**Background**

A dealer in crop-protection machinery sells and hires out sprayers to farms with small, wet or steep fields, where a tractor can't go. It wants a battery-powered multirotor spraying drone, which a contractor takes from field to field in a van. The dealer repairs its own machines, so damaged parts must come off with hand tools.

**Goals**

- Carry 20 litres (20 kg) of spray liquid.
- Empty a full tank in one flight of at most 12 minutes, with a fifth of the charge left.
- Land under control with a full tank after any one motor fails, or any one battery pack.
- Pack into a cube of 900 mm, propellers removed. Apart from the propellers, one person packs and unpacks it without tools.
- Measure at most 3.1 m across the propeller tips, to work from farm tracks.
- Weigh at most 32 kg ready to fly with a dry tank, so that two people can lift it.
- Keep 140 mm clear above the ground between its landing supports, for stubble.
- Withstand a level landing at 2 g with a full tank.

**Constraints**

- The dealer stocks 44.4 V lithium packs of 11 Ah, 200 × 94 × 70 mm and 2.5 kg, and their chargers.
- It also stocks 29 inch propellers, with eight M3 screws on a 30 mm circle. They take about 0.034 N m of torque for each newton of thrust.
- Spray mist, fertiliser and daily rinsing reach every outer surface.
- Volume: 100 a year.
- Works cost: at most €7,000 without packs and propellers. Dedicated tooling: at most €15,000 in all.
- The maker is a machining and sheet-metal shop with a small plastics section. It can't lay up composites.

**Design reasoning**

**What the brief means in newtons and amperes**

I allow 48 kg at take-off: 28 kg ready to fly and 20 kg of liquid. That is 471 N of thrust in hover. The rest follows from the number of rotors, the packed size and the current.

**Rotors, and a motor that stops**

1. *Eight rotors, not six.* Eight lift 59 N each, at 59 × 0.034 = 2 N m. The motor is rated at 3.2 N m, or 94 N, and peaks at 4.8 N m, or 142 N. If one stops, the others can balance lift, tilt and yaw with at most about 88 N each. Six rotors would hover at 78 N. After a failure the opposite one must stop too, and four carry 118 N each, above their rating and with no margin for yaw.

2. *A motor circle of 2,035 mm.* Neighbouring axes are 2,035 × sin 22.5° = 779 mm apart, which leaves 42 mm between 737 mm propellers. The tips span 2.77 m.

3. *Direct drive.* At 3,000 rpm and 2 N m, eight motors give 5.0 kW at the shafts. At 84% efficiency that is 6 kW, or 135 A. We buy the wound stator and magnet ring, and turn base, cap and shaft ourselves.

**Getting two metres into a 900 mm cube**

4. *Each arm folds twice.* From root pivot to motor is 775.5 mm. With one downward fold, the pivot would have to stand about 822 mm up to keep the motor off the ground, and the antenna, 240 mm higher, would break the 900 mm limit. So there is an elbow 399 mm out, and the motor comes back beside the root.

5. *The root pivot lies 30 mm below the tube.* The arm folds down, and thrust presses the hinge faces shut. At peak the moment is 142 N × 0.7755 m = 110 N m. Less about 11 N m of arm weight, over the 60 mm from pivot to the flange's top edge, that puts about 1,650 N on the pivot. The latch carries only the arm's weight and landing shocks.

6. *The elbow pivot is parallel to the motor shaft.* Thrust then has no moment that opens the elbow. It does bend the joint sideways, with 142 × 0.3765 = 53 N m at peak. I estimate 1,000 N on the lower hook and 140 MPa at its throat, against a yield of 240 MPa.

7. *Latches work by thumb.* A sprung button carries a 4 mm cross pin, which two hooks ride over and catch. The barbs are 3 mm deep and the pin moves 4 mm. Both hinges use the same button, spring and pin. Motors and sensors here would cost money sixteen times over.

8. *Aluminium arm tubes, 30 × 1.5 mm.* At the root socket's mouth, 142 N × 0.714 m / 912 mm³ = 111 MPa before the arm's weight is taken off. Bought carbon tube of the same section would save about 0.8 kg of 48. The mass limit doesn't need it, and the cost limit decides for aluminium.

**Hub and current**

9. *Two 2 mm plates, 46 mm apart,* hold eight milled brackets between them, with the electronics inside. The packs stand on a tray above a sealed hatch.

10. *Two packs in parallel.* Hover falls from 135 A full to about 60 A empty. Ten minutes at the mean use 97.5 / 6 = 16 Ah, more than one pack holds, but 74% of two. Each pack has its own plug, rated 110 A continuous and 300 A in a burst. It carries 68 A in hover, and 135 A briefly if it must land the craft alone. Full thrust takes 480 A, so it is allowed for 3 s, then 180 A.

11. *One harness per arm,* 7 mm thick, runs inside both tubes and loops over the open hinges. A clip in the hub takes its pull off the plug.

**Liquid and legs**

12. *A rotomoulded HDPE tank under the hub* holds 20.7 litres. A blow mould would cost far more for 100 tanks a year; the rotomould is the only large tool. The packs cover the hub, so the filler is at the back, 245 mm from the centre. The pump and outlet are on the tank's keel.

13. *Four nozzles of 0.5 L/min* empty 20 litres in ten minutes. The bought pump gives 3.5 L/min, and is pulsed to set the flow. Two booms fold up between the legs, held by friction.

14. *Two bent hoops of 18 × 1.5 mm tube* form the legs. At 2 g each leg takes 48 × 9.81 × 2 / 4 = 235 N. Over 207 mm to the saddle that is 49 N m, and 49,000 / 296 mm³ = 165 MPa. Skids, rails and crossbar use the same tube. The rails sit high enough to clear stubble.

**How the main families are made**

- Plates, walls, hatch, tray and covers: laser-cut 6061 sheet, anodised, without bends. Tabs locate the walls.
- Brackets, sockets, elbow halves, motor housings, tees, saddles and cross blocks: milled 6061, tumbled and anodised. Inner corners have radii for the cutter. At 800 of most of them a year, dies for so many shapes would break the tooling limit.
- Motor bases and caps: turned, then milled. Shafts: turned stainless steel with a ground journal.
- Tubes: sawn and drilled. Hoops: bent to 75 mm radius, then drilled.
- Tank: 1.5° draft, 4 mm wall, blind bosses for heat-set inserts, openings drilled afterwards.
- Transport clips: printed PETG.
- Bought: motor kits, speed controllers, bearings, avionics, pump, valve, nozzles, tank fittings, plugs and fasteners.

**Order of assembly, and of repair**

1. Build the motors, and push each bell in by hand before its circlip goes on.
2. Fit motor, tube, controller, cover and elbow half to each housing.
3. Bond and bolt the inner tubes into their root sockets. Fit the latches, draw the harnesses through and pin the hinges. Tighten the clamps on a jig that sets the motor upright, then fold and clip each arm.
4. Screw posts and distribution board to the bottom plate. Set the arms on it, plug in and clip their harnesses, then screw the arms down.
5. Add hoops, tank with pump, rails with their booms, skids, and then the crossbar with the valve.
6. Fit avionics, walls and top plate, and connect the supply leads through the hatch opening.
7. Screw down the hatch with its packs.

For repair, an arm comes off with its pivot screw, harness clip and plugs. The speed controller comes out with its housing cover, once its harness is unplugged in the hub and drawn back through the arm.

**Check against the brief**

- 20 litres: met, 20.7.
- Tank emptied within 12 minutes, a fifth of the charge left: calculated for hover alone at 10 minutes and 26%. That leaves 1.35 Ah above the fifth for climb, transit and turns; to be tested.
- One motor or one pack lost: to be tested. By calculation the motors stay within their rating. On one pack the plug carries 135 A, above its continuous 110 A but within its burst rating; its maker must say for how long.
- 900 mm cube: met, about 745 × 785 × 817 mm.
- Packing without tools: met. By one person: to be tested, since an arm has to be held part way up while its elbow swings.
- Tips within 3.1 m: met, 2.77 m.
- Dry mass within 32 kg: met by estimate, 28.0 kg with 1.4 kg of propellers.
- 140 mm clearance: met, about 158 mm.
- 2 g level landing: 165 MPa in the hoops, against a yield of 240; whole gear to be tested.
- Spray and rinsing: to be tested. The motors rely on bearing seals and varnish. Water can enter the hub at its unsealed walls and hinge openings, and the motor housings at their vents: board and plugs need a coating or seals, which aren't in the model yet.
- Hand-tool repair: met for arms, controllers, legs, booms and tank, all held by screws. An inner tube is bonded to its root socket, so the two are replaced together. A motor comes off with its housing; to part them, its phase plug must be unsoldered, as it can't pass the 12 mm hole.
- Stocked packs and propellers: met, two packs of 200 × 94 × 70 mm, and eight M3 holes on 30 mm.
- €7,000 and €15,000: not costed. Aluminium tube, hand latches and a single large mould help, but shop hours and quotes must be added up before release.

The trade-offs, of which the first and third stay open:

- A 2 g landing on one skid doubles the hoop stress to 330 MPa and bends the hoops. Tube of 20 × 2 mm would bring it to 210 MPa; the dealer must say whether steep fields call for it.
- For an elbow to swing, its own arm or the next one must be held below level, here by 25°. With neighbouring roots both latched, a housing would hit the next tube by about 3 mm.
- The hand carries an arm between latch and stop. If it is let fall, I estimate a local 280 MPa in the bracket's corner, above yield, with a very small lasting set. A larger corner radius or a buffer at the stop must bring it below 240 MPa, and then be tested.
- Four side arms rest on the legs and the rear left one on the filler, so that arm must be raised before the cap comes off.

Two gaps I don't accept, and they hold up release:

- The flight supply has no fuse, so both packs would feed a short in a chafed harness and could start a fire. Each arm's outlet and each pack's lead must be fused; the arm's fuse must blow first, and either pack's must hold while that pack lands the craft alone. Still to be worked out are the short-circuit current that each fuse must break at 50.4 V, ratings that hold 60 A in an arm and, in a pack, both 135 A with its surges and the 240 A of full thrust for 3 s, room for eight fuses on the board, and a thrust limit on one pack, since 480 A would be beyond its plug too.
- There is no stop button: the pilot disarms by radio through the flight controller, and nobody can reach the plugs past turning propellers. A separate radio stop must silence all eight speed controllers without the flight controller, and be tested against tripping in flight. Still to be worked out are how it breaks into eight signal leads that run straight from the flight controller, and what it does when its own radio link is lost, since stopping the motors then would drop the craft.

design.py (build123d, millimetres) builds the pieces and their assembly, and ends with product, the parts list, where each made piece names the folder of its shop programs. Part 1 of 3:

FILE: design.py
"""Crop-spraying octocopter, 20 litres, with arms that fold twice."""

import math
from collections import defaultdict

from build123d import *


# Arms: lengths from axis to axis, angles as packed
ARMS = 8
FIRST_ARM = -112.5  # bearing of the front left arm
ROOT_R = 242  # hub centre to root pivot
INNER_L = 399  # root pivot to elbow pivot
OUTER_L = 376.5  # elbow pivot to motor axis
ARM_Z = 607  # height of a spread arm's axis
ROOT_FOLD = 86
ON_LEG = (83, 82.4)  # the four side arms come to rest on the legs
ON_FILLER = 71.9  # the rear left arm comes to rest on the tank's filler
DROOP = (ROOT_FOLD, ROOT_FOLD, *ON_LEG, ROOT_FOLD, ON_FILLER, *ON_LEG)
ELBOW_FOLD = 170.5
TUBE_D, TUBE_WALL = 30, 1.5

# Hinge halves: x = 0 is the face that meets the other half, the body lies toward +x, the latch toward +z
PIVOT_X, PIVOT_D, PIVOT_PLAY, PIVOT_THREAD = 8, 5, 0.04, 8  # a ground shoulder screw in reamed holes
WASHER_D, WASHER_T, WASHER_SUNK, FORK_PLAY, FORK_FLARE = 10, 1, 0.5, 0.2, (0.6, 2)  # nylon washers in the knuckle's recesses
ROOT_DROP, ROOT_W, ROOT_EYE, ROOT_KNUCKLE = 30, 40, 6.5, 26
ELBOW_DROP, ELBOW_W, ELBOW_EYE, ELBOW_KNUCKLE, KNUCKLE_EYE, ELBOW_UNDER = 22, 36, 5, 23, 6.5, -16.5
ELBOW_SUNK, ELBOW_TALLER, ELBOW_DEEPER = 5, 2, 3  # against the root's, the elbow's latch lies nearer to the tube, in a taller and deeper frame
FRAME_T, FRAME_TOP, FLANGE_TOP = 17, 34, 30
BRACKET_L, BRACKET_ROOM = 60, 22  # between the plates
BRACKET_SCREWS = [(x, y) for x in (24, 53) for y in (-15.5, 15.5)]
HEEL_L = 22  # from the root pivot: the heel stops a falling arm under the back of the bracket's frame
FRAME_FOOT = -32  # the frame backs the cheeks this far down, and leaves a driver room at the plate's screws
ROOT_FLANGE, ELBOW_FLANGE = 20, 12
SOCKET_D, SOCKET_L, SOCKET_BORE, SHOULDER_BORE, SHOULDER_T, LEAD = 35, 50, 30.2, 26, 3, 0.5
LUG_W, LUG_L, LUG_TOP, LUG_SCREW_Z, LUG_BLEND, RIB_TOP = 10, 10, 26.5, 22, 7.2, 17.7
SLIT_W, SLIT_R, SLIT_Z = 1.5, 25, 38
ROOT_BOLTS, SOCKET_BOLT = (12, 28), 8  # cross bolts, from the flange

# Each motor lifts 59 N in hover and 142 N at its peak torque: then 1640 N on a root's pivot, 100 MPa in the inner tube,
# and 1000 N on an elbow's lower hook, which as a curved beam has 140 MPa at its throat (58 in hover; 6061-T6 yields at 240).
# Latch: a sprung button carries a cross pin that catches two hooks
PIN_D, PIN_L, PIN_X, PIN_Z, PIN_PLAY, LATCH_TRAVEL = 4, 35, 8, 20, 0.1, 4
PIN_PRESS = 0.03
POCKET_W, POCKET_DEPTH, POCKET_TOP, POCKET_R = 28, 15, 30, 3.2
WEB_TOP, WEB_T, WINDOW_W, WINDOW_R = 6, 3, 20, 4.2
ROOT_WINDOW, ELBOW_WINDOW, HARNESS_LEAD = 22, 12, 0.8
HOOK_IN, HOOK_OUT, HOOK_L, HOOK_TOP, ELBOW_HOOK_TOP, HOOK_NOSE = 4.5, 12.5, 14.5, 27.5, 31, 2.2
BARB, BARB_LAND, RAMP, THROAT_R = 3, 0.5, 15, 2.3
BUTTON_D, BUTTON_HEAD_D, BUTTON_HEAD_T, BUTTON_TOP, BUTTON_SEAT = 8, 11, 3, 49, 16
STEM_D, STEM_END, BUTTON_PLAY = 5, 3.5, 0.1
SPRING_D, SPRING_WIRE, SPRING_FREE, SPRING_COILS = 7, 0.6, 14, 4

# Motor housing: origin on the tube's axis, under the motor
BOX_X0, BOX_X1, BOX_W, BOX_BOTTOM, BOX_TOP = -64, 46, 55, -21.5, 21
BOX_WALL, BOX_ROOF, BOX_END, BOX_R, BOX_NOSE_R = 2, 4, 7, 5.2, 12
BOX_SOCKET_L, COVER_T, COVER_INSET = 32, 1.5, 3.8
VENT_L, VENT_W, VENT_PITCH, VENTS, VENT_X, VENT_Z = 23, 2.5, 4.8, 6, (20, -38), -2
LEAD_X, GROMMET_HOLE, GROMMET_SEAT, GROMMET_SUNK = -32, 12, 17, 2.2  # way for the phase leads
ESC_SIZE, MR60, MR60_AT = (80, 36, 22), (20, 8, 14), (-12, 8)  # the controller, and its socket for the phase leads

# Motor 8318, 120 rpm/V: z = 0 on the housing. Its 29 inch propeller, which travels apart, takes 2 N m at 3000 rpm in hover.
MOTOR_D, MOTOR_H = 92, 43
BASE_FOOT_D, BASE_D, BASE_T, BASE_CONE = 72, 88, 7, 5
BASE_WINDOWS, BASE_WINDOW_R, BASE_SPOKE, BASE_WINDOW_CORNER = 8, (27.5, 38), 5, 3.2  # cooling air
MOTOR_PCD = 45  # four M4
STATOR_D, STATOR_BORE, STATOR_Z, STATOR_H, SLOTS = 83, 36, 12, 18, 36
SHAFT_D, BEARING_D, BEARING_W, BEARING_Z, BEARING_SHOULDER, BEARING_PRESS = 12, 24, 6, (3, 27), 21, 0.01  # two 6901 in light press seats, with retaining compound for when the base is hot
RACE_D, BALL_D, BALL_PLAY = 15.8, 3.2, 0.05  # outside of the inner ring, and the balls that run in its groove
WAVE_D, WAVE_T, WAVE_FREE, WAVE_GAP = 15.5, 0.2, 1.3, 0.8  # a wave washer on the upper inner ring preloads both
RING_Z, RING_TOP, RING_BORE, MAGNETS, MAGNET_T = 9, 33, 88, 40, 2
CAP_TOP_D, CAP_T, CAP_ROOM_D, CAP_SPIGOT, CAP_HUB_D, CAP_HUB_Z, CAP_BOSS_D = 84, 4, 82, 2, 38, 35, 15.5
CAP_WINDOWS, CAP_WINDOW_D, CAP_WINDOW_H, CAP_WINDOW_R = 12, 20, 5, 47.5
PROP_PCD, PROP_HOLES = 30, 8  # seat of a 29 inch propeller, M3
SHAFT_HEAD_D, SHAFT_HEAD_T, SHAFT_PRESS, SHAFT_END, PILOT_D, PILOT_DEPTH = 16, 2, 0.04, 0.4, 4, 8  # fit
SHAFT_PLAY = 0.01  # the ground journal is a push fit in the inner rings, so that the washer moves them and the bell draws off
GROOVE_D, GROOVE_W, CIRCLIP_T = 11.5, 1.1, 1  # DIN 471 12 x 1

# Transport clip, along the inner arm; it comes off upward
CLIP_X, CLIP_L, CLIP_T, CLIP_MOUTH, CLIP_RIB, CLIP_OFF = 171, 54, 1.6, 27, 12, 80

# Hub
PLATE_T, HUB_Z, HUB_H = 2, 580, 46
PLATE_R, PLATE_FLAT, PLATE_BLEND = 197, 45, 25
WALL_R, WALL_W, WALL_T, TAB_W, TAB_X, TAB_PLAY, TAB_LEAD = 192, 115, 1.5, 20, 28, 0.2, 0.8
WALL_HOLE = (12, 38)
POST_D, POST_R = 6, 189  # the walls lean on them
HATCH_SIZE, HATCH_CORNER, OPENING = (272, 252), 40, (238, 200)  # under the packs
OPENING_R, SEAL_W, HATCH_LIFT = 12, 5, 1  # a foam seal under the hatch, squeezed down to the washers on its screws
HATCH_SCREWS = [(x, y) for x in (-127, 127) for y in (-34, 34)] + [(0, -121), (0, 121)]
PACK_SIZE, PACK_X, PACK_R, PAD_T, WRAP_T = (94, 200, 70), 60, 8, 2, 0.8
STRAP_W, STRAP_T, STRAP_Y = 20, 1.5, 55
TRAY_SIZE, TRAY_T, TRAY_GAP = (240, 190), 1.5, 2
TRAY_SCREWS = [(x, y) for x in (-115, 0, 115) for y in (-70, 0, 70) if x or y]
QS8, QS8_PIN, QS8_PIN_L = (26, 13, 38), 8, 13
INLET_AT, INLET_SIZE, INLET_SCREW, INLET_RIM = [(-24, -150), (24, -150)], (29, 16), 19.5, 2  # QS8 panel sockets
INLET_DEPTH, INLET_POCKET, INLET_PLAY, INLET_FLANGE_T = 16, 14, 0.4, 5
MAST_Y, MAST_D, MAST_FOOT_H, MAST_TOP, MAST_SUNK, MAST_CABLE = 140, 5, 45, 797, 25, (22, 140)
FOOT_D, FOOT_FLANGE_D, FOOT_FLANGE_T, SEAT_D, SEAT_T, SEAT_NECK_D, SEAT_H = 14, 25, 3, 30, 2, 9, 12
LAMP_AT, LAMP_SIZE = (-8, 606), (25, 25, 8)
BOARD_FLATS, BOARD_T, BOARD_GAP, SHELF_GAP, SHELF_SIZE, SHELF_NOTCH = 136, 2, 6, 18, (100, 84), 54
BOARD_SCREWS = [(x, y) for x in (-34, 34) for y in (-34, 34)]
TERMINALS, PUMP_HEADER, SIGNAL_HEADER = [(-15, -32), (15, -32)], (-55, 0), (0, 46)
TERMINAL_FOOT, TERMINAL_D, TERMINAL_H, TERMINAL_PIN = (24, 20, 2), 12, 14, 8.4
LUG_PALM, LUG_T, LUG_REACH, LUG_TUBE, LUG_BARREL = 11, 2, 20.5, 6.8, 9  # ring terminal 10 mm2, M6
HARNESS_D, P_CLIP_R, P_CLIP_W, P_CLIP_T, P_CLIP_SCREW = 7, 112, 10, 1.2, 11.5  # a P-clip takes each harness's pull off its plug
SIGNAL_PLUG, SIGNAL_SUNK, SIGNAL_Z, SIGNAL_GRIP = (2.6, 8, 14), 8, 8, 0.02  # three-pin 2.54 mm servo plugs
XT60, CONTROLLER_SIZE, RECEIVER_SIZE, RECEIVER_X = (16, 8, 16), (68, 44, 17), (26, 44, 14), 100
LEAD_OUT, METER_OUT, LAMP_HOLE = (-160, 0), (-25, 168), 5  # where the leads of pump and flow meter leave the hub

# Landing gear
LEG_D, LEG_WALL, LEG_BORE, LEG_SPLAY, HOOP_Y, HOOP_BEND = 18, 1.5, 18.2, 10.5, 105, 75
SKID_X, SKID_L, FOAM_D, FOAM_WALL = 302, 570, 32, 7.25  # the foam is stretched 3% over the skid
TEE_D, TEE_L, TEE_TOP, TEE_FLOOR, TEE_BOLT = 24, 28, 42, 11, 30
SADDLE_L, SADDLE_T, SADDLE_H, SADDLE_SCREW, SADDLE_BORE, SADDLE_X = 36, 10, 12, 13.5, 18.3, 90
RAIL_Z, BAR_RISE = 174, 20
BLOCK_W, BLOCK_SLEEVE, BLOCK_BOLT = 25, 22, 24
SLEEVE_D, TIES = 8, (-150, -65)  # the pump's lead along the crossbar
VALVE_X, VALVE_SPAN, VALVE_PLATE, VALVE_SCREW, VALVE_PORT_Z, VALVE_LIFT, PLUNGER_D = 20, 57, (68, 38), 14, 15, 7, 8

# Spray booms, folded up between the legs
BOOM_RISE, BOOM_EYE, BOOM_TONGUE, BOOM_FOLD, BOOM_D, BOOM_WALL = 24, 8, 10, 100, 16, 1
BOOM_NECK, BOOM_PLUG, BOOM_L, NOZZLE_AT = 22, 25, 280, (120, 262)
BOOM_PIVOT, THRUST_SLEEVE_L, THRUST_PLAY = 5.1, 10, 0.1
DISCS, DISC_T, DISC_FREE, DISC_FITTED = 3, 0.5, 0.75, 0.6  # DIN 2093 A 10: they press with 270 N, and the boom holds 0.5 N m against its own 0.2

# Tank: it holds 20.7 litres up to the filler
TANK_X, TANK_Y, TANK_CORNER, TANK_WALL, TANK_DRAFT = 388, 334, 92, 4, 1.5
TANK_TOP, TANK_SHOULDER, TANK_KNEE, TANK_KNEE_R, TANK_BOTTOM, TANK_FLOOR_R = 520, 22, 366, 40, 318, 16
KEEL_Z, KEEL_X, KEEL_W, KEEL_SLOPE, KEEL_R, TANK_BLEND = 287, (-52, 158), 100, 35, 10, 4
FILLER_Y, FILLER_D, FILLER_Z, FILLER_TOP, FILLER_HOLE = 245, 94, 446, 512, 58  # at the back, clear of the hub
COLLAR_D, COLLAR_T, NECK_D, NECK_PITCH, NECK_H, CAP_DEPTH = 72, 4, 64, 3, 22, 14
NECK_BORE, BASKET_LIP_D, BASKET_LIP_T, BASKET_H = 52, 56, 2, 70
ROOF_RIBS, ROOF_RIB = (5, 80), (280, 34, 9)  # under the hub
HANGERS = [(sx * x, sy * y) for sx in (-1, 1) for sy in (-1, 1) for x, y in ((70, 140), (59, 120))]
HANGER_FLATS, HANGER_FOOT_T, HANGER_STUD = 8, 3, 10
INSERT_HEAD_D, INSERT_HEAD_T, INSERT_D, INSERT_L, INSERT_MOUTH, INSERT_POCKET = 10, 1, 8, 10.5, 1.5, 12  # in blind bosses
DIMPLE_X, DIMPLE_Z, DIMPLE_D, DIMPLE_DEPTH = 68, 493, 5, 1.5
OUTLET_AT, OUTLET_THREAD = (-33, -20), 16
OUTLET_HOLE, BOSS_D, BOSS_T, STRAINER_D, STRAINER_H = 22, 30, 4, 13, 35
INSERT_SLOT = (7.5, 5.8)  # what is screwed to the inserts has slots, which take up the scatter of the tank's shrinkage
PUMP_X, PUMP_DROP, PUMP_FOOT_T = 108, 30, 4
PUMP_SCREWS = [(x, y) for x in (-31, 31) for y in (-26, 26)]
PORT_AT, PORT_SIZE, PORT_T, PORT_SCREW, PORT_D, GASKET_T = [(-77, -45), (77, -45)], (68, 26), 3, 24, 12, 1.5

# Sizes that follow
DECK_Z = HUB_Z + PLATE_T + HUB_H + PLATE_T  # top of the top plate
FACE_R = ROOT_R - PIVOT_X
BRACKET_Z = HUB_Z + PLATE_T - ARM_Z
HINGE_SPAN = INNER_L  # root face to elbow face
MOTOR_X = OUTER_L + PIVOT_X  # elbow face to motor axis
BOX_SHOULDER = BOX_X0 + BOX_END - SHOULDER_T
INNER_TUBE_L = HINGE_SPAN - 2 * SHOULDER_T
ELBOW_FRAME_T, ELBOW_SOCKET_L, ELBOW_LOWER = FRAME_T + ELBOW_DEEPER, SOCKET_L - ELBOW_DEEPER, ELBOW_SUNK - ELBOW_TALLER
OUTER_TUBE_X = ELBOW_FRAME_T + SHOULDER_T
OUTER_TUBE_L = MOTOR_X + BOX_SHOULDER - OUTER_TUBE_X
COVER_SCREWS = [(x, y * (BOX_W / 2 - COVER_INSET)) for x in (BOX_X0 + COVER_INSET, BOX_X1 - COVER_INSET) for y in (-1, 1)]
SKID_Z = FOAM_D / 2
HOOP_Z = HUB_Z - SADDLE_H
LEAN = math.radians(LEG_SPLAY)
HOOP_X = SKID_X - (HOOP_Z - SKID_Z) * math.tan(LEAN)
RAIL_X = SKID_X - (RAIL_Z - SKID_Z) * math.tan(LEAN)
RAIL_L = 2 * (HOOP_Y - TEE_FLOOR)
BAR_Z, BAR_L = RAIL_Z + BAR_RISE, 2 * RAIL_X + BLOCK_W
VALVE_Z = BAR_Z + SADDLE_H + PLATE_T
HANGER_L = HUB_Z - TANK_TOP - INSERT_HEAD_T
HATCH_TOP = DECK_Z + HATCH_LIFT + PLATE_T
TRAY_TOP = HATCH_TOP + TRAY_GAP + TRAY_T
BOSS_Z = RING_TOP + WAVE_GAP  # underside of the motor cap's boss
MAST_L = MAST_TOP - SEAT_T - (DECK_Z + MAST_FOOT_H - MAST_SUNK)
END_SLEEVE_L, MID_SLEEVE_L = SKID_L / 2 - HOOP_Y - TEE_L / 2, 2 * HOOP_Y - TEE_L
QS8_POLE = QS8[0] / 4
OUTLET_PINS = [(BOARD_FLATS / 2 - 15.4, s * 3.6) for s in (-1, 1)]  # XT60PW
CLEAR = {3: 3.4, 4: 4.5, 5: 5.5}
PITCH = {3: 0.5, 4: 0.7, 5: 0.8}

X, Y, Z = Vector(1, 0, 0), Vector(0, 1, 0), Vector(0, 0, 1)
UP = (Align.CENTER, Align.CENTER, Align.MIN)
DOWN = (Align.CENTER, Align.CENTER, Align.MAX)
CUT = Mode.SUBTRACT


# ---------------------------------------------------------------- features


def polar(r, angle):
    return r * math.cos(math.radians(angle)), r * math.sin(math.radians(angle))


def turned(point, angle):
    (x, y), (c, s) = point, polar(1, angle)
    return x * c - y * s, x * s + y * c


def ring_of(r, count, start=0):
    return [polar(r, start + 360 * k / count) for k in range(count)]


def block(xs, ys, zs, mode=Mode.ADD):
    with Locations(tuple((a + b) / 2 for a, b in (xs, ys, zs))):
        Box(*(abs(b - a) for a, b in (xs, ys, zs)), mode=mode)


def peg(at, way, d, length, mode=Mode.ADD):
    with Locations(Plane(at, z_dir=way)):
        Cylinder(d / 2, length, align=UP, mode=mode)


def drill(at, way, d, depth, lead=0):
    peg(at, way, d, depth, CUT)
    if lead:
        with Locations(Plane(at, z_dir=way)):
            Cone(d / 2 + lead, d / 2, lead, align=UP, mode=CUT)


def through(at, way, d, length):
    drill(Vector(at) - way * length / 2, way, d, length)


def tap(at, way, d, depth):
    """A blind thread, with three pitches of core hole under it."""
    drill(at, way, d - PITCH[d], depth + 3 * PITCH[d])
    drill(at, way, d, depth)


def outline(points, plane=Plane.XZ):
    with BuildSketch(plane) as flat:
        with BuildLine():
            Polyline(*points, close=True)
        make_face()
    return flat.sketch


def spin(points, mode=Mode.ADD):
    revolve(outline(points), Axis.Z, mode=mode)


def rounded_window(plane, at, size, r):
    with BuildSketch(plane) as flat:
        with Locations(at):
            RectangleRounded(*size, r)
    return flat.sketch


def eye_profile(centre, r, before, points, after):
    """A side view that runs round an eye, from the angle "after" anticlockwise to "before", and on through points."""
    on_eye = [Vector(centre) + polar(r, a) for a in (after, (after + before) / 2, before)]
    with BuildSketch(Plane.XZ) as flat:
        with BuildLine():
            ThreePointArc(*on_eye)
            Polyline(on_eye[-1], *points, on_eye[0])
        make_face()
    return flat.sketch


def tube(d, wall, length, holes=()):
    """A tube along +x; holes are (x, way) and take M3 cross bolts."""
    with BuildPart() as part:
        with BuildSketch(Plane.YZ):
            Circle(d / 2)
            Circle(d / 2 - wall, mode=CUT)
        extrude(amount=length)
        for x, way in holes:
            through((x, 0, 0), way, CLEAR[3], d + 2)
    return part.part


# ---------------------------------------------------------------- hinges


def harness_window(height, sunk=0):
    """Centre and size, on the hinge's face."""
    return (0, WEB_TOP - sunk - WEB_T - height / 2), (WINDOW_W, height)


def latch_room(width, window_h, window_depth, sunk=0, taller=0, deeper=0):
    """Pocket for the hooks, guides for the button, slots for its pin and the chamfered window for the harness."""
    web, pin, pocket_h = WEB_TOP - sunk, PIN_Z - sunk, POCKET_TOP + taller - WEB_TOP
    at, size = harness_window(window_h, sunk)
    extrude(rounded_window(Plane.YZ, (0, web + pocket_h / 2), (POCKET_W, pocket_h), POCKET_R), POCKET_DEPTH + deeper, mode=CUT)
    extrude(rounded_window(Plane.YZ, at, size, WINDOW_R), window_depth, mode=CUT)
    extrude(rounded_window(Plane.YZ, at, [s + 2 * HARNESS_LEAD for s in size], WINDOW_R + HARNESS_LEAD), HARNESS_LEAD, taper=45, mode=CUT)
    drill((PIN_X, 0, FRAME_TOP + taller - sunk), -Z, BUTTON_D, FRAME_TOP - PIN_Z, 0.3)
    drill((PIN_X, 0, web), -Z, STEM_D + BUTTON_PLAY, WEB_T + 1)
    with BuildSketch(Plane.XZ) as slot:
        with Locations((PIN_X, pin - LATCH_TRAVEL / 2)):
            SlotOverall(LATCH_TRAVEL + PIN_D + PIN_PLAY, PIN_D + PIN_PLAY, rotation=90)
    extrude(slot.sketch, width / 2, both=True, mode=CUT)


def hooks(length, top, sunk=0):
    """Two hooks. Their flat ramps meet the pin at 22 degrees (root) and 30 (elbow) as the hinge swings shut, and push it down dry,
    up to a friction of 0.58; their square backs cannot push it down again."""
    tip, back = PIN_Z + PIN_D / 2 - BARB, PIN_X + PIN_D / 2 + PIN_PLAY
    foot = back + BARB_LAND
    nose = tip + (length - foot) * math.tan(math.radians(RAMP))
    with BuildSketch(Plane.XZ) as side:
        with BuildLine():
            Polyline((0, tip), (0, top), (-PIN_X, top), (-length, top - HOOK_NOSE), (-length, nose), (-foot, tip), close=True)
        make_face()
        with Locations((-back / 2, PIN_Z + THROAT_R)):
            RectangleRounded(back, 12, THROAT_R, align=(Align.CENTER, Align.MAX), mode=CUT)
    for y in (HOOK_IN, -HOOK_OUT):
        extrude(side.sketch.moved(Pos(0, y, -sunk)), HOOK_OUT - HOOK_IN, dir=Y)


def fork_gap(knuckle):
    """From the middle to a cheek."""
    return knuckle / 2 + WASHER_T - WASHER_SUNK + FORK_PLAY / 2


def fork_flare(gap, tip, plane):
    """The lead-in between a fork's cheeks, whose tips lie at tip along the plane's second axis."""
    wider, long = FORK_FLARE
    half = [(gap, tip + long), (gap + wider, tip), (gap + wider, tip - long)]
    return outline([*half, *((-u, v) for u, v in reversed(half))], plane)


def knuckle_eye(at, width):
    """The reamed hole for the pivot, and on each side a snug recess that keeps a washer while the fork goes on."""
    through(at, Y, PIVOT_D, width)
    for s in (-1, 1):
        drill(Vector(at) + s * Y * width / 2, -s * Y, WASHER_D, WASHER_SUNK)


def clamp_socket(length):
    """A slit socket from x = 0, before boring: a rib, and a lug for the clamp screw at its mouth."""
    screw = (length - LUG_L / 2, 0, LUG_SCREW_Z)
    with BuildPart() as part:
        with BuildSketch(Plane.YZ) as end:
            Circle(SOCKET_D / 2)
            Rectangle(LUG_W, LUG_TOP, align=(Align.CENTER, Align.MIN))
            fillet([v for v in end.vertices() if 10 < v.Y < LUG_TOP - 1], LUG_BLEND)
        extrude(amount=length)
        block((0, length - LUG_L), (-SOCKET_D, SOCKET_D), (RIB_TOP, LUG_TOP), CUT)
        with BuildSketch(Plane.XZ):
            with Locations((SLIT_R + 2 + length / 2, SLIT_Z)):
                SlotCenterToCenter(length, 2 * SLIT_R)
        extrude(amount=SLIT_W / 2, both=True, mode=CUT)
        drill(screw, Y, CLEAR[3], LUG_W)
        drill(screw, -Y, 3, LUG_W)
        drill(Vector(screw) + Y * LUG_W / 2, Y, 6, LUG_W)
    return part.part


def tube_seat(mouth, shoulder, way):
    """The bore for an arm tube, with a lead-in and a shoulder."""
    drill((mouth, 0, 0), way, SOCKET_BORE, abs(mouth - shoulder), LEAD)


def make_root_bracket():
    top, half, eye = BRACKET_Z + HUB_H, ROOT_W / 2, (-PIVOT_X, -ROOT_DROP)
    gap, cheek_end, heel_room = fork_gap(ROOT_KNUCKLE), HEEL_L - PIVOT_X, FRAME_T + POCKET_R
    with BuildPart() as part:
        block((FRAME_T, BRACKET_L), (-half, half), (BRACKET_Z, top))
        extrude(rounded_window(Plane.XY.offset(BRACKET_Z), (FRAME_T + BRACKET_L / 2, 0), (BRACKET_L, BRACKET_ROOM), BOX_R), HUB_H, mode=CUT)
        middle = (BRACKET_SCREWS[0][0] + BRACKET_SCREWS[-1][0]) / 2
        extrude(rounded_window(Plane.XY.offset(BRACKET_Z), (middle, 0), (20, ROOT_W - 5), BOX_R), HUB_H, mode=CUT)  # lightening
        block((0, FRAME_T), (-half, half), (FRAME_FOOT, FRAME_TOP))
        extrude(eye_profile(eye, ROOT_EYE, 270, [(cheek_end, -ROOT_DROP - ROOT_EYE), (cheek_end, ROOT_EYE - ROOT_DROP)], 90), half, both=True)
        extrude(rounded_window(Plane.XY.offset(ROOT_EYE - ROOT_DROP), (heel_room - 20, 0), (40, 2 * gap), POCKET_R), -ROOT_DROP, mode=CUT)
        extrude(fork_flare(gap, -PIVOT_X - ROOT_EYE, Plane((0, 0, -ROOT_DROP), x_dir=Y, z_dir=-Z)), ROOT_EYE, both=True, mode=CUT)
        through((eye[0], 0, eye[1]), Y, PIVOT_D, ROOT_W)
        latch_room(ROOT_W, ROOT_WINDOW, FRAME_T + BOX_R)
        for x, y in BRACKET_SCREWS:
            tap((x, y, top), -Z, 3, 8)
            tap((x, y, BRACKET_Z), Z, 3, 8)
    return part.part


def make_root_socket():
    eye, under = Vector(PIVOT_X, -ROOT_DROP), ROOT_EYE + 1 - ROOT_DROP
    heel = [eye + turned(p, ROOT_FOLD) for p in ((-HEEL_L, ROOT_EYE), (-HEEL_L, ROOT_EYE - 4))]  # lies flat under the bracket when folded
    neck = [(PIVOT_X + ROOT_EYE, under), (0, under), eye + polar(ROOT_EYE, 90 + ROOT_FOLD), *heel]
    with BuildPart() as part:
        block((0, ROOT_FLANGE), (-ROOT_W / 2, ROOT_W / 2), (under, FLANGE_TOP))
        peg((ROOT_FLANGE, 0, 0), X, SOCKET_D, SOCKET_L)
        extrude(eye_profile(eye, ROOT_EYE, 0, neck, -45), ROOT_KNUCKLE / 2, both=True)
        hooks(HOOK_L, HOOK_TOP)
        tube_seat(ROOT_FLANGE + SOCKET_L, SHOULDER_T, -X)
        drill((0, 0, 0), X, SHOULDER_BORE, SHOULDER_T, HARNESS_LEAD)
        knuckle_eye((eye.X, 0, eye.Y), ROOT_KNUCKLE)
        for x in ROOT_BOLTS:
            through((ROOT_FLANGE + x, 0, 0), Y, CLEAR[3], ROOT_W)
    return part.part


def make_elbow_fork():
    """The inner arm's half of the elbow: fork and hooks."""
    eye, half, under, gap = Vector(-PIVOT_X, -ELBOW_DROP), ELBOW_W / 2, ELBOW_UNDER, fork_gap(ELBOW_KNUCKLE)
    stop = [eye + turned((x, ELBOW_DROP + under), ELBOW_FOLD) for x in (-4, -7.5)]  # lies flat on the other half when folded
    cheek = [*stop, (ELBOW_FLANGE, under - 2), (ELBOW_FLANGE, under), (0, under), (0, ELBOW_EYE - ELBOW_DROP)]
    with BuildPart() as part:
        extrude(eye_profile(eye, ELBOW_EYE, 250, cheek, 90), half, both=True)
        extrude(rounded_window(Plane.YZ, (0, under - 15), (2 * gap, 30), WINDOW_R), ELBOW_FLANGE, mode=CUT)
        block((-2 * PIVOT_X, 0), (-gap, gap), (-2 * ELBOW_DROP, 0), CUT)
        extrude(fork_flare(gap, part.part.bounding_box().min.Z, Plane.YZ), 2 * PIVOT_X, both=True, mode=CUT)
        block((0, ELBOW_FLANGE), (-half, half), (under, FLANGE_TOP - ELBOW_LOWER))
        with Locations((ELBOW_FLANGE, 0, 0)):
            add(clamp_socket(SOCKET_L))
        hooks(HOOK_L + ELBOW_DEEPER, ELBOW_HOOK_TOP, ELBOW_SUNK)
        tube_seat(ELBOW_FLANGE + SOCKET_L, SHOULDER_T, -X)
        drill((0, 0, 0), X, SHOULDER_BORE, SHOULDER_T, HARNESS_LEAD)
        through((eye.X, 0, eye.Y), Y, PIVOT_D, ELBOW_W)
        through((ELBOW_FLANGE + SOCKET_BOLT, 0, 0), Z, CLEAR[3], ELBOW_W)
    return part.part


def make_elbow_knuckle():
    """The outer arm's half of the elbow: knuckle and latch."""
    under = ELBOW_UNDER
    with BuildPart() as part:
        block((0, ELBOW_FRAME_T), (-ELBOW_W / 2, ELBOW_W / 2), (under, FRAME_TOP - ELBOW_LOWER))
        extrude(eye_profile((PIVOT_X, -ELBOW_DROP), KNUCKLE_EYE, 360, [(PIVOT_X + KNUCKLE_EYE, under), (PIVOT_X - KNUCKLE_EYE, under)], 180), ELBOW_KNUCKLE / 2, both=True)
        with Locations((ELBOW_FRAME_T, 0, 0)):
            add(clamp_socket(ELBOW_SOCKET_L))
        tube_seat(ELBOW_FRAME_T + ELBOW_SOCKET_L, OUTER_TUBE_X, -X)
        latch_room(ELBOW_W, ELBOW_WINDOW, OUTER_TUBE_X + LEAD, ELBOW_SUNK, ELBOW_TALLER, ELBOW_DEEPER)
        knuckle_eye((PIVOT_X, 0, -ELBOW_DROP), ELBOW_KNUCKLE)
        through((ELBOW_FRAME_T + SOCKET_BOLT, 0, 0), Z, CLEAR[3], ELBOW_W)
    return part.part


def button_profile():
    stem, shank, head, neck = STEM_D / 2, (BUTTON_D - BUTTON_PLAY) / 2, BUTTON_HEAD_D / 2, BUTTON_TOP - BUTTON_HEAD_T
    return [(stem - LEAD, STEM_END), (stem, STEM_END + LEAD), (stem, BUTTON_SEAT), (shank, BUTTON_SEAT), (shank, neck), (head, neck), (head, BUTTON_TOP - LEAD), (head - LEAD, BUTTON_TOP)]


def make_latch_button():
    with BuildPart() as part:
        spin([(0, STEM_END), *button_profile(), (0, BUTTON_TOP)])
        through((0, 0, PIN_Z), Y, PIN_D - PIN_PRESS, BUTTON_D)  # reamed for a press on the ISO 8734 pin
    return part.part


def make_latch_spring():
    with BuildPart() as part:
        peg((0, 0, 0), Z, SPRING_D, BUTTON_SEAT - WEB_TOP)
        drill((0, 0, 0), Z, SPRING_D - 2 * SPRING_WIRE, BUTTON_SEAT)
    return part.part


INNER_TUBE_HOLES = [(ROOT_FLANGE + x - SHOULDER_T, Y) for x in ROOT_BOLTS] + [(HINGE_SPAN - ELBOW_FLANGE - SOCKET_BOLT - SHOULDER_T, Y)]
OUTER_TUBE_HOLES = [(SOCKET_BOLT - SHOULDER_T, Y), (MOTOR_X + BOX_X0 - SOCKET_BOLT - OUTER_TUBE_X, Y)]


def make_inner_tube():
    return tube(TUBE_D, TUBE_WALL, INNER_TUBE_L, INNER_TUBE_HOLES)


def make_outer_tube():
    return tube(TUBE_D, TUBE_WALL, OUTER_TUBE_L, OUTER_TUBE_HOLES)


# The outer arm as it lies folded, seen from the root face of the inner arm
FOLDED = Pos(HINGE_SPAN + PIVOT_X, -ELBOW_DROP) * Rot(0, 0, -ELBOW_FOLD) * Pos(-PIVOT_X, ELBOW_DROP)


def make_transport_clip():
    """Two open jaws that snap over the folded tubes, joined by a ribbed web."""
    jaws = [Plane.YZ, Plane(FOLDED * Plane.YZ.location)]
    corners = [(0, 0), *(tuple((FOLDED * Pos(x, 0)).position)[:2] for x in (HINGE_SPAN, 0))]
    middle, lip = CLIP_X + CLIP_L / 2, math.sqrt(TUBE_D**2 - CLIP_MOUTH**2) / 2
    with BuildPart() as part:
        extrude(outline([*corners, (HINGE_SPAN, 0)], Plane.XY), CLIP_RIB)
        for xs in ((0, middle - CLIP_T / 2), (middle + CLIP_T / 2, 2 * HINGE_SPAN)):
            block(xs, (-HINGE_SPAN, HINGE_SPAN), (CLIP_T, CLIP_RIB), CUT)
        for d, mode in ((TUBE_D + 2 * CLIP_T, Mode.ADD), (TUBE_D, CUT)):
            for jaw in jaws:
                peg(jaw.origin, jaw.z_dir, d, HINGE_SPAN, mode)
        block((CLIP_X, CLIP_X + CLIP_L), (-HINGE_SPAN, HINGE_SPAN), (-lip, TUBE_D), Mode.INTERSECT)
    return part.part


# ---------------------------------------------------------------- motor and housing


def make_motor_housing():
    half, inner = BOX_W / 2, BOX_X0 + BOX_END
    with BuildPart() as part:
        block((BOX_X0, BOX_X1), (-half, half), (BOX_BOTTOM, BOX_TOP))
        with Locations(Plane((BOX_X0, 0, 0), x_dir=-X, z_dir=-Z)):
            add(clamp_socket(BOX_SOCKET_L))
        with BuildSketch(Plane.XY.offset(BOX_BOTTOM)) as room:
            with Locations((inner, 0)):
                Rectangle(BOX_X1 - BOX_WALL - inner, BOX_W - 2 * BOX_WALL, align=(Align.MIN, Align.CENTER))
            fillet(room.vertices().group_by(Axis.X)[-1], BOX_NOSE_R)
            fillet(room.vertices().group_by(Axis.X)[0], BOX_R)
        extrude(amount=BOX_TOP - BOX_ROOF - BOX_BOTTOM, mode=CUT)
        tube_seat(BOX_X0 - BOX_SOCKET_L, BOX_SHOULDER, X)
        drill((BOX_SHOULDER, 0, 0), X, SHOULDER_BORE, SHOULDER_T)
        through((BOX_X0 - SOCKET_BOLT, 0, 0), Y, CLEAR[3], BOX_W)
        with BuildSketch(Plane.XZ):
            with Locations(*((x, VENT_Z) for x in VENT_X)), GridLocations(0, VENT_PITCH, 1, VENTS):
                SlotOverall(VENT_L, VENT_W)
        extrude(amount=half, both=True, mode=CUT)
        for x, y in ring_of(MOTOR_PCD / 2, 4, 45):
            drill((x, y, BOX_TOP), -Z, CLEAR[4], BOX_ROOF)
        drill((LEAD_X, 0, BOX_TOP), -Z, GROMMET_HOLE, BOX_ROOF)
        drill((LEAD_X, 0, BOX_TOP), -Z, GROMMET_SEAT, GROMMET_SUNK)
        for x, y in COVER_SCREWS:
            tap((x, y, BOX_BOTTOM), Z, 3, 6)
    return part.part


def make_housing_cover():
    """It also takes the heat of the speed controller."""
    with BuildPart() as part:
        with BuildSketch():
            with Locations(((BOX_X0 + BOX_X1) / 2, 0)):
                RectangleRounded(BOX_X1 - BOX_X0, BOX_W, 1)
            with Locations(*COVER_SCREWS):
                Circle(CLEAR[3] / 2, mode=CUT)
        extrude(amount=COVER_T)
    return part.part


def base_profile():
    boss = STATOR_BORE / 2 - 0.02  # the stator is bonded on
    return [(BASE_FOOT_D / 2, 0), (BASE_D / 2, BASE_CONE), (BASE_D / 2, BASE_T), (boss + 2, BASE_T), (boss + 2, STATOR_Z), (boss, STATOR_Z), (boss, RING_TOP - LEAD), (boss - LEAD, RING_TOP)]


def make_motor_base():
    with BuildPart() as part:
        spin([(BEARING_SHOULDER / 2, 0), *base_profile(), (BEARING_SHOULDER / 2, RING_TOP)])
        drill((0, 0, 0), Z, BEARING_D - BEARING_PRESS, BEARING_Z[0] + BEARING_W, LEAD)
        drill((0, 0, RING_TOP), -Z, BEARING_D - BEARING_PRESS, BEARING_W, LEAD)
        with BuildSketch() as windows:
            Circle(BASE_WINDOW_R[1])
            Circle(BASE_WINDOW_R[0], mode=CUT)
            with PolarLocations(0, BASE_WINDOWS, 180 / BASE_WINDOWS):
                Rectangle(BASE_D, BASE_SPOKE, align=(Align.MIN, Align.CENTER), mode=CUT)
            fillet(windows.vertices(), BASE_WINDOW_CORNER)
        extrude(amount=BASE_T, mode=CUT)
        for x, y in ring_of(MOTOR_PCD / 2, 4, 45):
            drill((x, y, 0), Z, 4, BASE_T)
    return part.part


def cap_profile():
    spigot = RING_BORE / 2 - 0.02  # the magnet ring is bonded on
    return [(spigot - LEAD, RING_TOP - CAP_SPIGOT), (spigot, RING_TOP - CAP_SPIGOT + LEAD), (spigot, RING_TOP), (MOTOR_D / 2, RING_TOP), (MOTOR_D / 2, RING_TOP + 1), (CAP_TOP_D / 2, MOTOR_H)]


def make_motor_cap():
    """The top of the bell: the propeller's seat, with twelve windows that pump cooling air."""
    roof, rim = MOTOR_H - CAP_T, CAP_ROOM_D / 2
    inside = [(SHAFT_D / 2, MOTOR_H), (SHAFT_D / 2, BOSS_Z), (CAP_BOSS_D / 2, BOSS_Z), (CAP_BOSS_D / 2, CAP_HUB_Z), (CAP_HUB_D / 2, CAP_HUB_Z), (CAP_HUB_D / 2, roof), (rim, roof), (rim, RING_TOP - CAP_SPIGOT)]
    with BuildPart() as part:
        spin([*inside, *cap_profile()])
        drill((0, 0, MOTOR_H), -Z, SHAFT_HEAD_D + 0.2, SHAFT_HEAD_T)
        with Locations((0, 0, roof)), PolarLocations(CAP_WINDOW_R, CAP_WINDOWS):
            Cylinder(CAP_WINDOW_D / 2, CAP_WINDOW_H, align=DOWN, mode=CUT)
        with Locations((0, 0, MOTOR_H)), PolarLocations(PROP_PCD / 2, PROP_HOLES):
            Cylinder(3 / 2, MOTOR_H - CAP_HUB_Z, align=DOWN, mode=CUT)
    return part.part


def shaft_profile():
    r, seat, neck = (SHAFT_D - SHAFT_PLAY) / 2, (SHAFT_D + SHAFT_PRESS) / 2, MOTOR_H - SHAFT_HEAD_T
    return [(r - 0.3, SHAFT_END), (r, SHAFT_END + 0.3), (r, RING_TOP), (seat, RING_TOP + LEAD), (seat, neck), (SHAFT_HEAD_D / 2, neck), (SHAFT_HEAD_D / 2, MOTOR_H)]


def make_motor_shaft():
    """Its head and circlip carry the thrust from the cap to the lower bearing."""
    groove = BEARING_Z[0]
    with BuildPart() as part:
        spin([(0, SHAFT_END), *shaft_profile(), (0, MOTOR_H)])
        spin([(GROOVE_D / 2, groove - GROOVE_W), (SHAFT_D, groove - GROOVE_W), (SHAFT_D, groove), (GROOVE_D / 2, groove)], CUT)
        drill((0, 0, MOTOR_H), -Z, PILOT_D, PILOT_DEPTH)
    return part.part


def make_stator():
    """Wound stack of 0.2 mm laminations, with a coil on each tooth."""
    yoke, shoe, coil = 27, STATOR_D / 2 - 2, 3.5
    with BuildPart() as part:
        with BuildSketch(Plane.XY.offset(STATOR_Z)):
            Circle(yoke)
            Circle(STATOR_BORE / 2, mode=CUT)
            with PolarLocations(shoe + 0.9, SLOTS):
                Rectangle(2, 5.6)
        extrude(amount=STATOR_H)
        with Locations((0, 0, STATOR_Z + STATOR_H / 2)), PolarLocations((yoke + shoe) / 2 - 0.25, SLOTS):
            Box(shoe - yoke + 0.5, 4.2, STATOR_H + 2 * coil)
    return part.part


def make_magnet_ring():
    with BuildPart() as part:
        spin([(RING_BORE / 2, RING_Z), (MOTOR_D / 2, RING_Z), (MOTOR_D / 2, RING_TOP), (RING_BORE / 2, RING_TOP)])
        with Locations((0, 0, STATOR_Z)), PolarLocations((RING_BORE - MAGNET_T) / 2 + 0.25, MAGNETS):
            Box(MAGNET_T + 0.5, 5.6, STATOR_H, align=UP)
    return part.part


def make_speed_controller():
    with BuildPart() as part:
        extrude(rounded_window(Plane.XY, (0, 0), ESC_SIZE[:2], 3), ESC_SIZE[2])
        with Locations((14, 0, ESC_SIZE[2])), GridLocations(0, 5, 1, 6):
            Box(46, 2.5, 5, align=DOWN, mode=CUT)
        with Locations((*MR60_AT, ESC_SIZE[2])):
            Box(MR60[2], MR60[0], MR60[1], align=(Align.MAX, Align.CENTER, Align.MIN))
        for s in (-1, 0, 1):
            drill((MR60_AT[0], MR60_AT[1] + s * MR60[0] / 3, ESC_SIZE[2] + MR60[1] / 2), -X, MR60[1] / 2, 5)
    return part.part


# ---------------------------------------------------------------- hub


def bearing_of(k):
    return FIRST_ARM + 360 * k / ARMS


WALL_BEARINGS = [bearing_of(k + 0.5) for k in range(ARMS)]
PLATE_SCREWS = [turned((FACE_R - x, y), bearing_of(k)) for k in range(ARMS) for x, y in BRACKET_SCREWS]
RIM_POSTS = [polar(POST_R, a) for a in WALL_BEARINGS]
P_CLIP_SCREWS = [turned((P_CLIP_R, P_CLIP_SCREW), bearing_of(k)) for k in range(ARMS)]
SADDLES = [(x, y) for y in (-HOOP_Y, HOOP_Y) for x in (-SADDLE_X, SADDLE_X)]


def hub_plate(holes, windows=()):
    """Eight ears for the brackets, hollow flanks between them, and slots for the walls' tabs."""
    ear, corners = FACE_R - FRAME_T - 0.2, []
    for k in range(ARMS):
        corners += [turned((ear, y), bearing_of(k)) for y in (-ROOT_W / 2 - 1, ROOT_W / 2 + 1)]
        corners += [turned((PLATE_R, y), bearing_of(k + 0.5)) for y in (-PLATE_FLAT, PLATE_FLAT)]
    with BuildPart() as part:
        with BuildSketch() as flat:
            Polygon(*corners, align=None)
            fillet([v for v in flat.vertices() if Vector(v).length < PLATE_R + 10], PLATE_BLEND)
            fillet([v for v in flat.vertices() if Vector(v).length > ear], 1.5)
            with PolarLocations(WALL_R + WALL_T / 2, ARMS, WALL_BEARINGS[0]), GridLocations(0, 2 * TAB_X, 1, 2):
                Rectangle(WALL_T + TAB_PLAY, TAB_W + TAB_PLAY, mode=CUT)
            for d, points in [(CLEAR[3], PLATE_SCREWS + RIM_POSTS + HATCH_SCREWS), *holes]:
                with Locations(*points):
                    Circle(d / 2, mode=CUT)
            for at, size, r in windows:
                with Locations(at):
                    RectangleRounded(*size, r, mode=CUT)
        extrude(amount=PLATE_T)
    return part.part


def make_bottom_plate():
    saddle_screws = [(x, y + s * SADDLE_SCREW) for x, y in SADDLES for s in (-1, 1)]
    return hub_plate([(CLEAR[3], HANGERS + BOARD_SCREWS), (CLEAR[4], saddle_screws + P_CLIP_SCREWS), (GROMMET_HOLE, [LEAD_OUT, METER_OUT])])


def make_top_plate():
    inlet_screws = [(x + s * INLET_SCREW, y) for x, y in INLET_AT for s in (-1, 1)]
    inlets = [(at, [s + 0.4 for s in INLET_SIZE], 1) for at in INLET_AT]
    return hub_plate([(CLEAR[3], inlet_screws), (CLEAR[4], [(0, MAST_Y)]), (GROMMET_HOLE, [MAST_CABLE])], [((0, 0), OPENING, OPENING_R), *inlets])


def make_hatch():
    """It closes the avionics bay; a screw fills each of its holes."""
    with BuildPart() as part:
        with BuildSketch() as flat:
            Rectangle(*HATCH_SIZE)
            chamfer(flat.vertices(), HATCH_CORNER / 2)
            fillet(flat.vertices(), 10)
            with Locations(*HATCH_SCREWS, *TRAY_SCREWS):
                Circle(CLEAR[3] / 2, mode=CUT)
        extrude(amount=PLATE_T)
    return part.part


def make_hatch_seal():
    """Self-adhesive closed-cell foam, squeezed by a third"""
    with BuildPart() as part:
        with BuildSketch():
            RectangleRounded(*(s + 2 * SEAL_W for s in OPENING), OPENING_R + SEAL_W)
            RectangleRounded(*OPENING, OPENING_R, mode=CUT)
        extrude(amount=GASKET_T)
    return part.part


def make_pack_tray():
    """It stands on spacers, so that the straps pass under it and not through the hatch."""
    with BuildPart() as part:
        with BuildSketch():
            RectangleRounded(*TRAY_SIZE, 5)
            with Locations(*TRAY_SCREWS):
                Circle(CLEAR[3] / 2, mode=CUT)
            with GridLocations(2 * PACK_X, 0, 2, 1), GridLocations(PACK_SIZE[0] + STRAP_T, 2 * STRAP_Y, 2, 2):
                RectangleRounded(STRAP_T + 1, STRAP_W + 0.5, 0.3, mode=CUT)
        extrude(amount=TRAY_T)
    return part.part


def wall(holes=()):
    """Its tapered tabs lead it into the slots of both plates."""
    with BuildPart() as part:
        with BuildSketch():
            with Locations((0, HUB_H / 2)), GridLocations(2 * TAB_X, 0, 2, 1):
                tabs = Rectangle(TAB_W, HUB_H + 2 * PLATE_T - 0.2)
            chamfer(tabs.vertices(), TAB_LEAD)
            with Locations((0, HUB_H / 2)):
                Rectangle(WALL_W, HUB_H - 0.3)
            for at in holes:
                with Locations(at):
                    Circle(LAMP_HOLE / 2, mode=CUT)
        extrude(amount=WALL_T)
    return part.part


def make_side_wall():
    return wall()


def make_front_wall():
    return wall([WALL_HOLE])


def make_standoff():
    with BuildPart() as part:
        peg((0, 0, 0), Z, POST_D, HUB_H)
        chamfer(part.edges().filter_by(GeomType.CIRCLE), 0.3)
        tap((0, 0, 0), Z, 3, 8)
        tap((0, 0, HUB_H), -Z, 3, 8)
    return part.part


def make_shelf():
    """Carries the flight controller over the distribution board"""
    with BuildPart() as part:
        with BuildSketch():
            RectangleRounded(*SHELF_SIZE, 8)
            with Locations(*BOARD_SCREWS):
                Circle(CLEAR[3] / 2, mode=CUT)
            with Locations((0, -CONTROLLER_SIZE[1] / 2)):  # a driver reaches the terminals through it
                RectangleRounded(SHELF_NOTCH, SHELF_SIZE[1], 3, align=(Align.CENTER, Align.MAX), mode=CUT)
        extrude(amount=COVER_T)
    return part.part


def make_distribution_board():
    with BuildPart() as part:
        with BuildSketch():
            RegularPolygon(BOARD_FLATS / 2, ARMS, major_radius=False)
            with Locations(*BOARD_SCREWS):
                Circle(3.2 / 2, mode=CUT)
            with Locations(*TERMINALS):
                Circle(TERMINAL_PIN / 2, mode=CUT)
            with PolarLocations(0, ARMS, FIRST_ARM), Locations(*OUTLET_PINS):
                Circle(2.7 / 2, mode=CUT)
        extrude(amount=BOARD_T)
    return part.part

def foot_profile():
    return [(FOOT_FLANGE_D / 2, 0), (FOOT_FLANGE_D / 2, FOOT_FLANGE_T), (FOOT_D / 2, FOOT_FLANGE_T + 2), (FOOT_D / 2, MAST_FOOT_H - 3), (FOOT_D / 2 - 3, MAST_FOOT_H)]


def make_mast_foot():
    with BuildPart() as part:
        spin([(0, 0), *foot_profile(), (0, MAST_FOOT_H)])
        drill((0, 0, MAST_FOOT_H), -Z, MAST_D + 0.1, MAST_SUNK)
        tap((0, 0, 0), Z, 4, 10)
    return part.part


def seat_profile():
    return [(SEAT_NECK_D / 2 - LEAD, -SEAT_H), (SEAT_NECK_D / 2, LEAD - SEAT_H), (SEAT_NECK_D / 2, -SEAT_T - 1), (SEAT_NECK_D / 2 + 1, -SEAT_T), (SEAT_D / 2, -SEAT_T), (SEAT_D / 2, 0)]


def make_antenna_seat():
    with BuildPart() as part:
        spin([(0, -SEAT_H), *seat_profile(), (0, 0)])
        drill((0, 0, -SEAT_H), Z, MAST_D + 0.1, SEAT_H - SEAT_T)
    return part.part


def make_pack_pad():
    with BuildPart() as part:
        extrude(rounded_window(Plane.XY, (0, 0), (PACK_SIZE[0] - 2 * PACK_R, PACK_SIZE[1] - 2 * PACK_R), 6), PAD_T)
    return part.part


# ---------------------------------------------------------------- landing gear and booms


def leg_point(side, along):
    """On a leg's axis, so far up from the skid."""
    return Vector(side * (SKID_X - along * math.sin(LEAN)), 0, SKID_Z + along * math.cos(LEAN))


RAIL_UP = (RAIL_Z - SKID_Z) / math.cos(LEAN)
HOOP_HOLES = [(leg_point(s, up), way) for s in (-1, 1) for up, way in ((TEE_BOLT, Y), (RAIL_UP, Vector(math.cos(LEAN), 0, s * math.sin(LEAN))))]
SKID_HOLES = [(SKID_L / 2 + y, Y) for y in (-HOOP_Y, HOOP_Y)]
RAIL_HOLES = [(TEE_BOLT - TEE_FLOOR, Z), (RAIL_L - TEE_BOLT + TEE_FLOOR, Z), (RAIL_L / 2, Vector(0, math.cos(LEAN), math.sin(LEAN)))]
BAR_HOLES = [(BAR_L / 2 + s * (RAIL_X - BLOCK_BOLT), Y) for s in (-1, 1)]
BOOM_HOLES = [(BOOM_PLUG / 2, Y)]


def make_leg_hoop():
    with BuildPart() as part:
        with BuildLine() as path:
            FilletPolyline(leg_point(-1, TEE_FLOOR), (-HOOP_X, 0, HOOP_Z), (HOOP_X, 0, HOOP_Z), leg_point(1, TEE_FLOOR), radius=HOOP_BEND)
        with BuildSketch(Plane(leg_point(-1, TEE_FLOOR), z_dir=leg_point(-1, 1) - leg_point(-1, 0))):
            Circle(LEG_D / 2)
            Circle(LEG_D / 2 - LEG_WALL, mode=CUT)
        sweep(path=path.wire())
        for at, way in HOOP_HOLES:
            through(at, way, CLEAR[3], LEG_D + 2)
    return part.part


def make_skid():
    return tube(LEG_D, LEG_WALL, SKID_L, SKID_HOLES)


def make_side_rail():
    return tube(LEG_D, LEG_WALL, RAIL_L, RAIL_HOLES)


def make_crossbar():
    return tube(LEG_D, LEG_WALL, BAR_L, BAR_HOLES)


def make_boom():
    return tube(BOOM_D, BOOM_WALL, BOOM_L - BOOM_NECK, BOOM_HOLES)


def make_end_sleeve():
    return tube(FOAM_D, FOAM_WALL, END_SLEEVE_L)


def make_middle_sleeve():
    return tube(FOAM_D, FOAM_WALL, MID_SLEEVE_L)


def make_tee():
    """One tube runs through it along y, another ends in its socket."""
    r = TEE_D / 2
    with BuildPart() as part:
        extrude(eye_profile((0, 0), r, 360, [(r, r), (-r, r)], 180), TEE_L / 2, both=True)
        peg((0, 0, r), Z, TEE_D, TEE_TOP - r)
        through((0, 0, 0), Y, LEG_BORE, TEE_L)
        drill((0, 0, TEE_TOP), -Z, LEG_BORE, TEE_TOP - TEE_FLOOR, LEAD)
        through((0, 0, 0), X, CLEAR[3], TEE_D + 2)
        through((0, 0, TEE_BOLT), Y, CLEAR[3], TEE_D + 2)
    return part.part


def make_saddle():
    """A slit collar round a tube along x, wide enough to pass the hoop's bends; its two bolts hold it to a plate, and one draws it shut."""
    with BuildPart() as part:
        with BuildSketch(Plane.YZ):
            RectangleRounded(SADDLE_L, 2 * SADDLE_H, 1)
            Circle(SADDLE_BORE / 2, mode=CUT)
            Rectangle(SADDLE_L, SLIT_W, align=(Align.MIN, Align.CENTER), mode=CUT)
        extrude(amount=SADDLE_T / 2, both=True)
        for s in (-1, 1):
            through((0, s * SADDLE_SCREW, 0), Z, CLEAR[4], 2 * SADDLE_H)
    return part.part


def make_cross_block():
    """Joins the crossbar (along x) to a side rail (along y), with a fork for the boom on top.
    The thrust sleeve slides in one cheek, and the same drill sinks a washer's seat into the other."""
    r, gap = BLOCK_W / 2, BOOM_TONGUE / 2 + WASHER_T - WASHER_SUNK
    top = [(r, BOOM_RISE + BOOM_EYE - 6), (r - 6, BOOM_RISE + BOOM_EYE), (6 - r, BOOM_RISE + BOOM_EYE), (-r, BOOM_RISE + BOOM_EYE - 6)]
    with BuildPart() as part:
        extrude(eye_profile((0, -BAR_RISE), r, 360, top, 180), r, both=True)
        peg((-r, 0, 0), -X, BLOCK_W, BLOCK_SLEEVE)
        block((-r, r), (-gap, gap), (BOOM_RISE - BOOM_EYE, 2 * BOOM_RISE), CUT)
        drill((r, 0, 0), -X, LEG_BORE, BLOCK_W + BLOCK_SLEEVE)
        drill((-r - BLOCK_SLEEVE, 0, 0), X, LEG_BORE, 1, LEAD)
        through((0, 0, -BAR_RISE), Y, LEG_BORE, BLOCK_W)
        through((0, 0, -BAR_RISE), X, CLEAR[3], BLOCK_W + 2)
        through((-BLOCK_BOLT, 0, 0), Y, CLEAR[3], BLOCK_W + 2)
        through((0, 0, BOOM_RISE), Y, BOOM_PIVOT, BLOCK_W)
        drill((0, r, BOOM_RISE), -Y, WASHER_D + THRUST_PLAY, r + gap + WASHER_SUNK)
    return part.part


def make_boom_knuckle():
    """Its underside stops the boom level, its heel stops it folded; both lie on the floor of the fork."""
    r = BOOM_EYE
    heel = [turned((x, -r), -BOOM_FOLD) for x in (-r * math.tan(math.radians(90 - BOOM_FOLD / 2)), -1)]
    side = [(4, -r), (BOOM_NECK, -r), (BOOM_NECK, r), *heel]
    with BuildPart() as part:
        extrude(eye_profile((0, 0), r - 0.2, 270, side, 270 - BOOM_FOLD), BOOM_TONGUE / 2, both=True)
        block((BOOM_NECK - 4, BOOM_NECK), (-r, r), (-r, r))
        peg((BOOM_NECK, 0, 0), X, BOOM_D - 2 * BOOM_WALL - 0.3, BOOM_PLUG)
        through((0, 0, 0), Y, BOOM_PIVOT, BOOM_TONGUE)
        through((BOOM_NECK + BOOM_HOLES[0][0], 0, 0), Y, CLEAR[3], BOOM_D)
    return part.part


def make_valve_plate():
    with BuildPart() as part:
        with BuildSketch():
            RectangleRounded(*VALVE_PLATE, 3)
            with GridLocations(VALVE_SPAN, 2 * SADDLE_SCREW, 2, 2):
                Circle(CLEAR[4] / 2, mode=CUT)
            with GridLocations(0, 2 * VALVE_SCREW, 1, 2):
                Circle(CLEAR[3] / 2, mode=CUT)
        extrude(amount=PLATE_T)
    return part.part


# ---------------------------------------------------------------- tank

TANK_PARTING = TANK_TOP - TANK_SHOULDER
PORT_SCREWS = [(x + s * PORT_SCREW, y) for x, y in PORT_AT for s in (-1, 1)]
INSERTS = [((x, y, TANK_TOP), -Z) for x, y in HANGERS + PORT_SCREWS] + [((PUMP_X + x, y, KEEL_Z), Z) for x, y in PUMP_SCREWS]  # point on the skin, way in


def tank_form(wall=0):
    """The tank's outer form, or the room that lies so far inside it: a bowl with a keel for pump and outlet, and a filler at the back.
    Pins in the mould form a blind boss for each insert, so that the wall stays unbroken."""
    core_x, core_y = TANK_X / 2 - TANK_CORNER, TANK_Y / 2 - TANK_CORNER
    lean, rise = math.tan(math.radians(TANK_DRAFT)), TANK_KNEE - 5 - KEEL_Z
    with BuildSketch(Plane.XZ) as flank:
        with BuildLine():
            Polyline((-20, TANK_TOP), (TANK_CORNER + TANK_SHOULDER * lean, TANK_TOP), (TANK_CORNER - (TANK_PARTING - TANK_KNEE) * lean, TANK_KNEE), (TANK_FLOOR_R, TANK_BOTTOM), (-20, TANK_BOTTOM), close=True)
        make_face()
        for z, r in ((TANK_TOP, TANK_SHOULDER), (TANK_KNEE, TANK_KNEE_R), (TANK_BOTTOM, TANK_KNEE_R)):
            fillet([v for v in flank.vertices() if v.X > 0 and abs(v.Y - z) < 0.01], r)
        if wall:
            offset(amount=-wall)
        split(bisect_by=Plane.YZ)
    with BuildSketch(Plane.XZ) as keel_side:
        with BuildLine():
            Polyline((KEEL_X[0], KEEL_Z), (KEEL_X[1], KEEL_Z), (KEEL_X[1] + (rise + 20) * lean, KEEL_Z + rise + 20), (KEEL_X[0] - (rise + 20) / math.tan(math.radians(KEEL_SLOPE)), KEEL_Z + rise + 20), close=True)
        make_face()
        if wall:
            offset(amount=-wall)
    with BuildPart() as keel:
        extrude(keel_side.sketch, KEEL_W / 2 - wall, both=True)
        fillet([e for e in keel.edges() if e.center().Z < KEEL_Z + rise], KEEL_R - wall)
    with BuildPart() as filler:
        with BuildSketch(Plane.XY.offset(FILLER_Z + wall)):
            with Locations((0, (FILLER_Y + core_y) / 2)):
                SlotCenterToCenter(FILLER_Y - core_y, FILLER_D - 2 * wall, rotation=90)
        extrude(amount=FILLER_TOP - FILLER_Z - 2 * wall)
        fillet(filler.edges().group_by(Axis.Z)[0], 30 - wall)
        fillet(filler.edges().group_by(Axis.Z)[-1], KEEL_R - wall)
    with BuildPart() as ribs:
        with BuildSketch(Plane.XY.offset(TANK_TOP - 20)):
            with Locations(*((0, y) for y in ROOF_RIBS)):
                SlotOverall(ROOF_RIB[0] - 2 * wall, ROOF_RIB[1] - 2 * wall)
        extrude(amount=20 + ROOF_RIB[2] - wall)
        fillet(ribs.edges().group_by(Axis.Z)[-1], ROOF_RIB[2] - 1 - wall)
    with BuildPart() as boss:
        peg((0, 0, 0), Z, INSERT_D + 2 * wall, INSERT_POCKET + wall)
        if wall:
            fillet(boss.edges().sort_by(Axis.Z)[-1], wall)
    with BuildPart() as part:
        block((-core_x, core_x), (-core_y, core_y), (TANK_BOTTOM + wall, TANK_TOP - wall))
        for k, (x, y) in enumerate(((core_x, core_y), (-core_x, core_y), (-core_x, -core_y), (core_x, -core_y))):
            section = flank.sketch.moved(Pos(x, y) * Rot(0, 0, 90 * k))
            revolve(section, Axis((x, y, 0), Z), 90)
            extrude(section, 2 * (core_x if k % 2 else core_y), dir=Vector(polar(1, 90 * k - 90)))
        for bulge in (keel, filler, ribs):
            bowl = part.part
            add(bulge.part)
            fillet(new_edges(bowl, bulge.part, combined=part.part), TANK_BLEND + wall)
        with Locations(*(Plane(at, z_dir=way) for at, way in INSERTS)):
            add(boss.part, mode=CUT)
        if wall:
            rims = [Vector(at) + way * wall for at, way in INSERTS]
            fillet([e for e in part.edges() if any(all(abs((e @ t - rim).length - INSERT_D / 2 - wall) < 0.05 for t in (0, 0.5)) for rim in rims)], wall / 2)
    return part.part
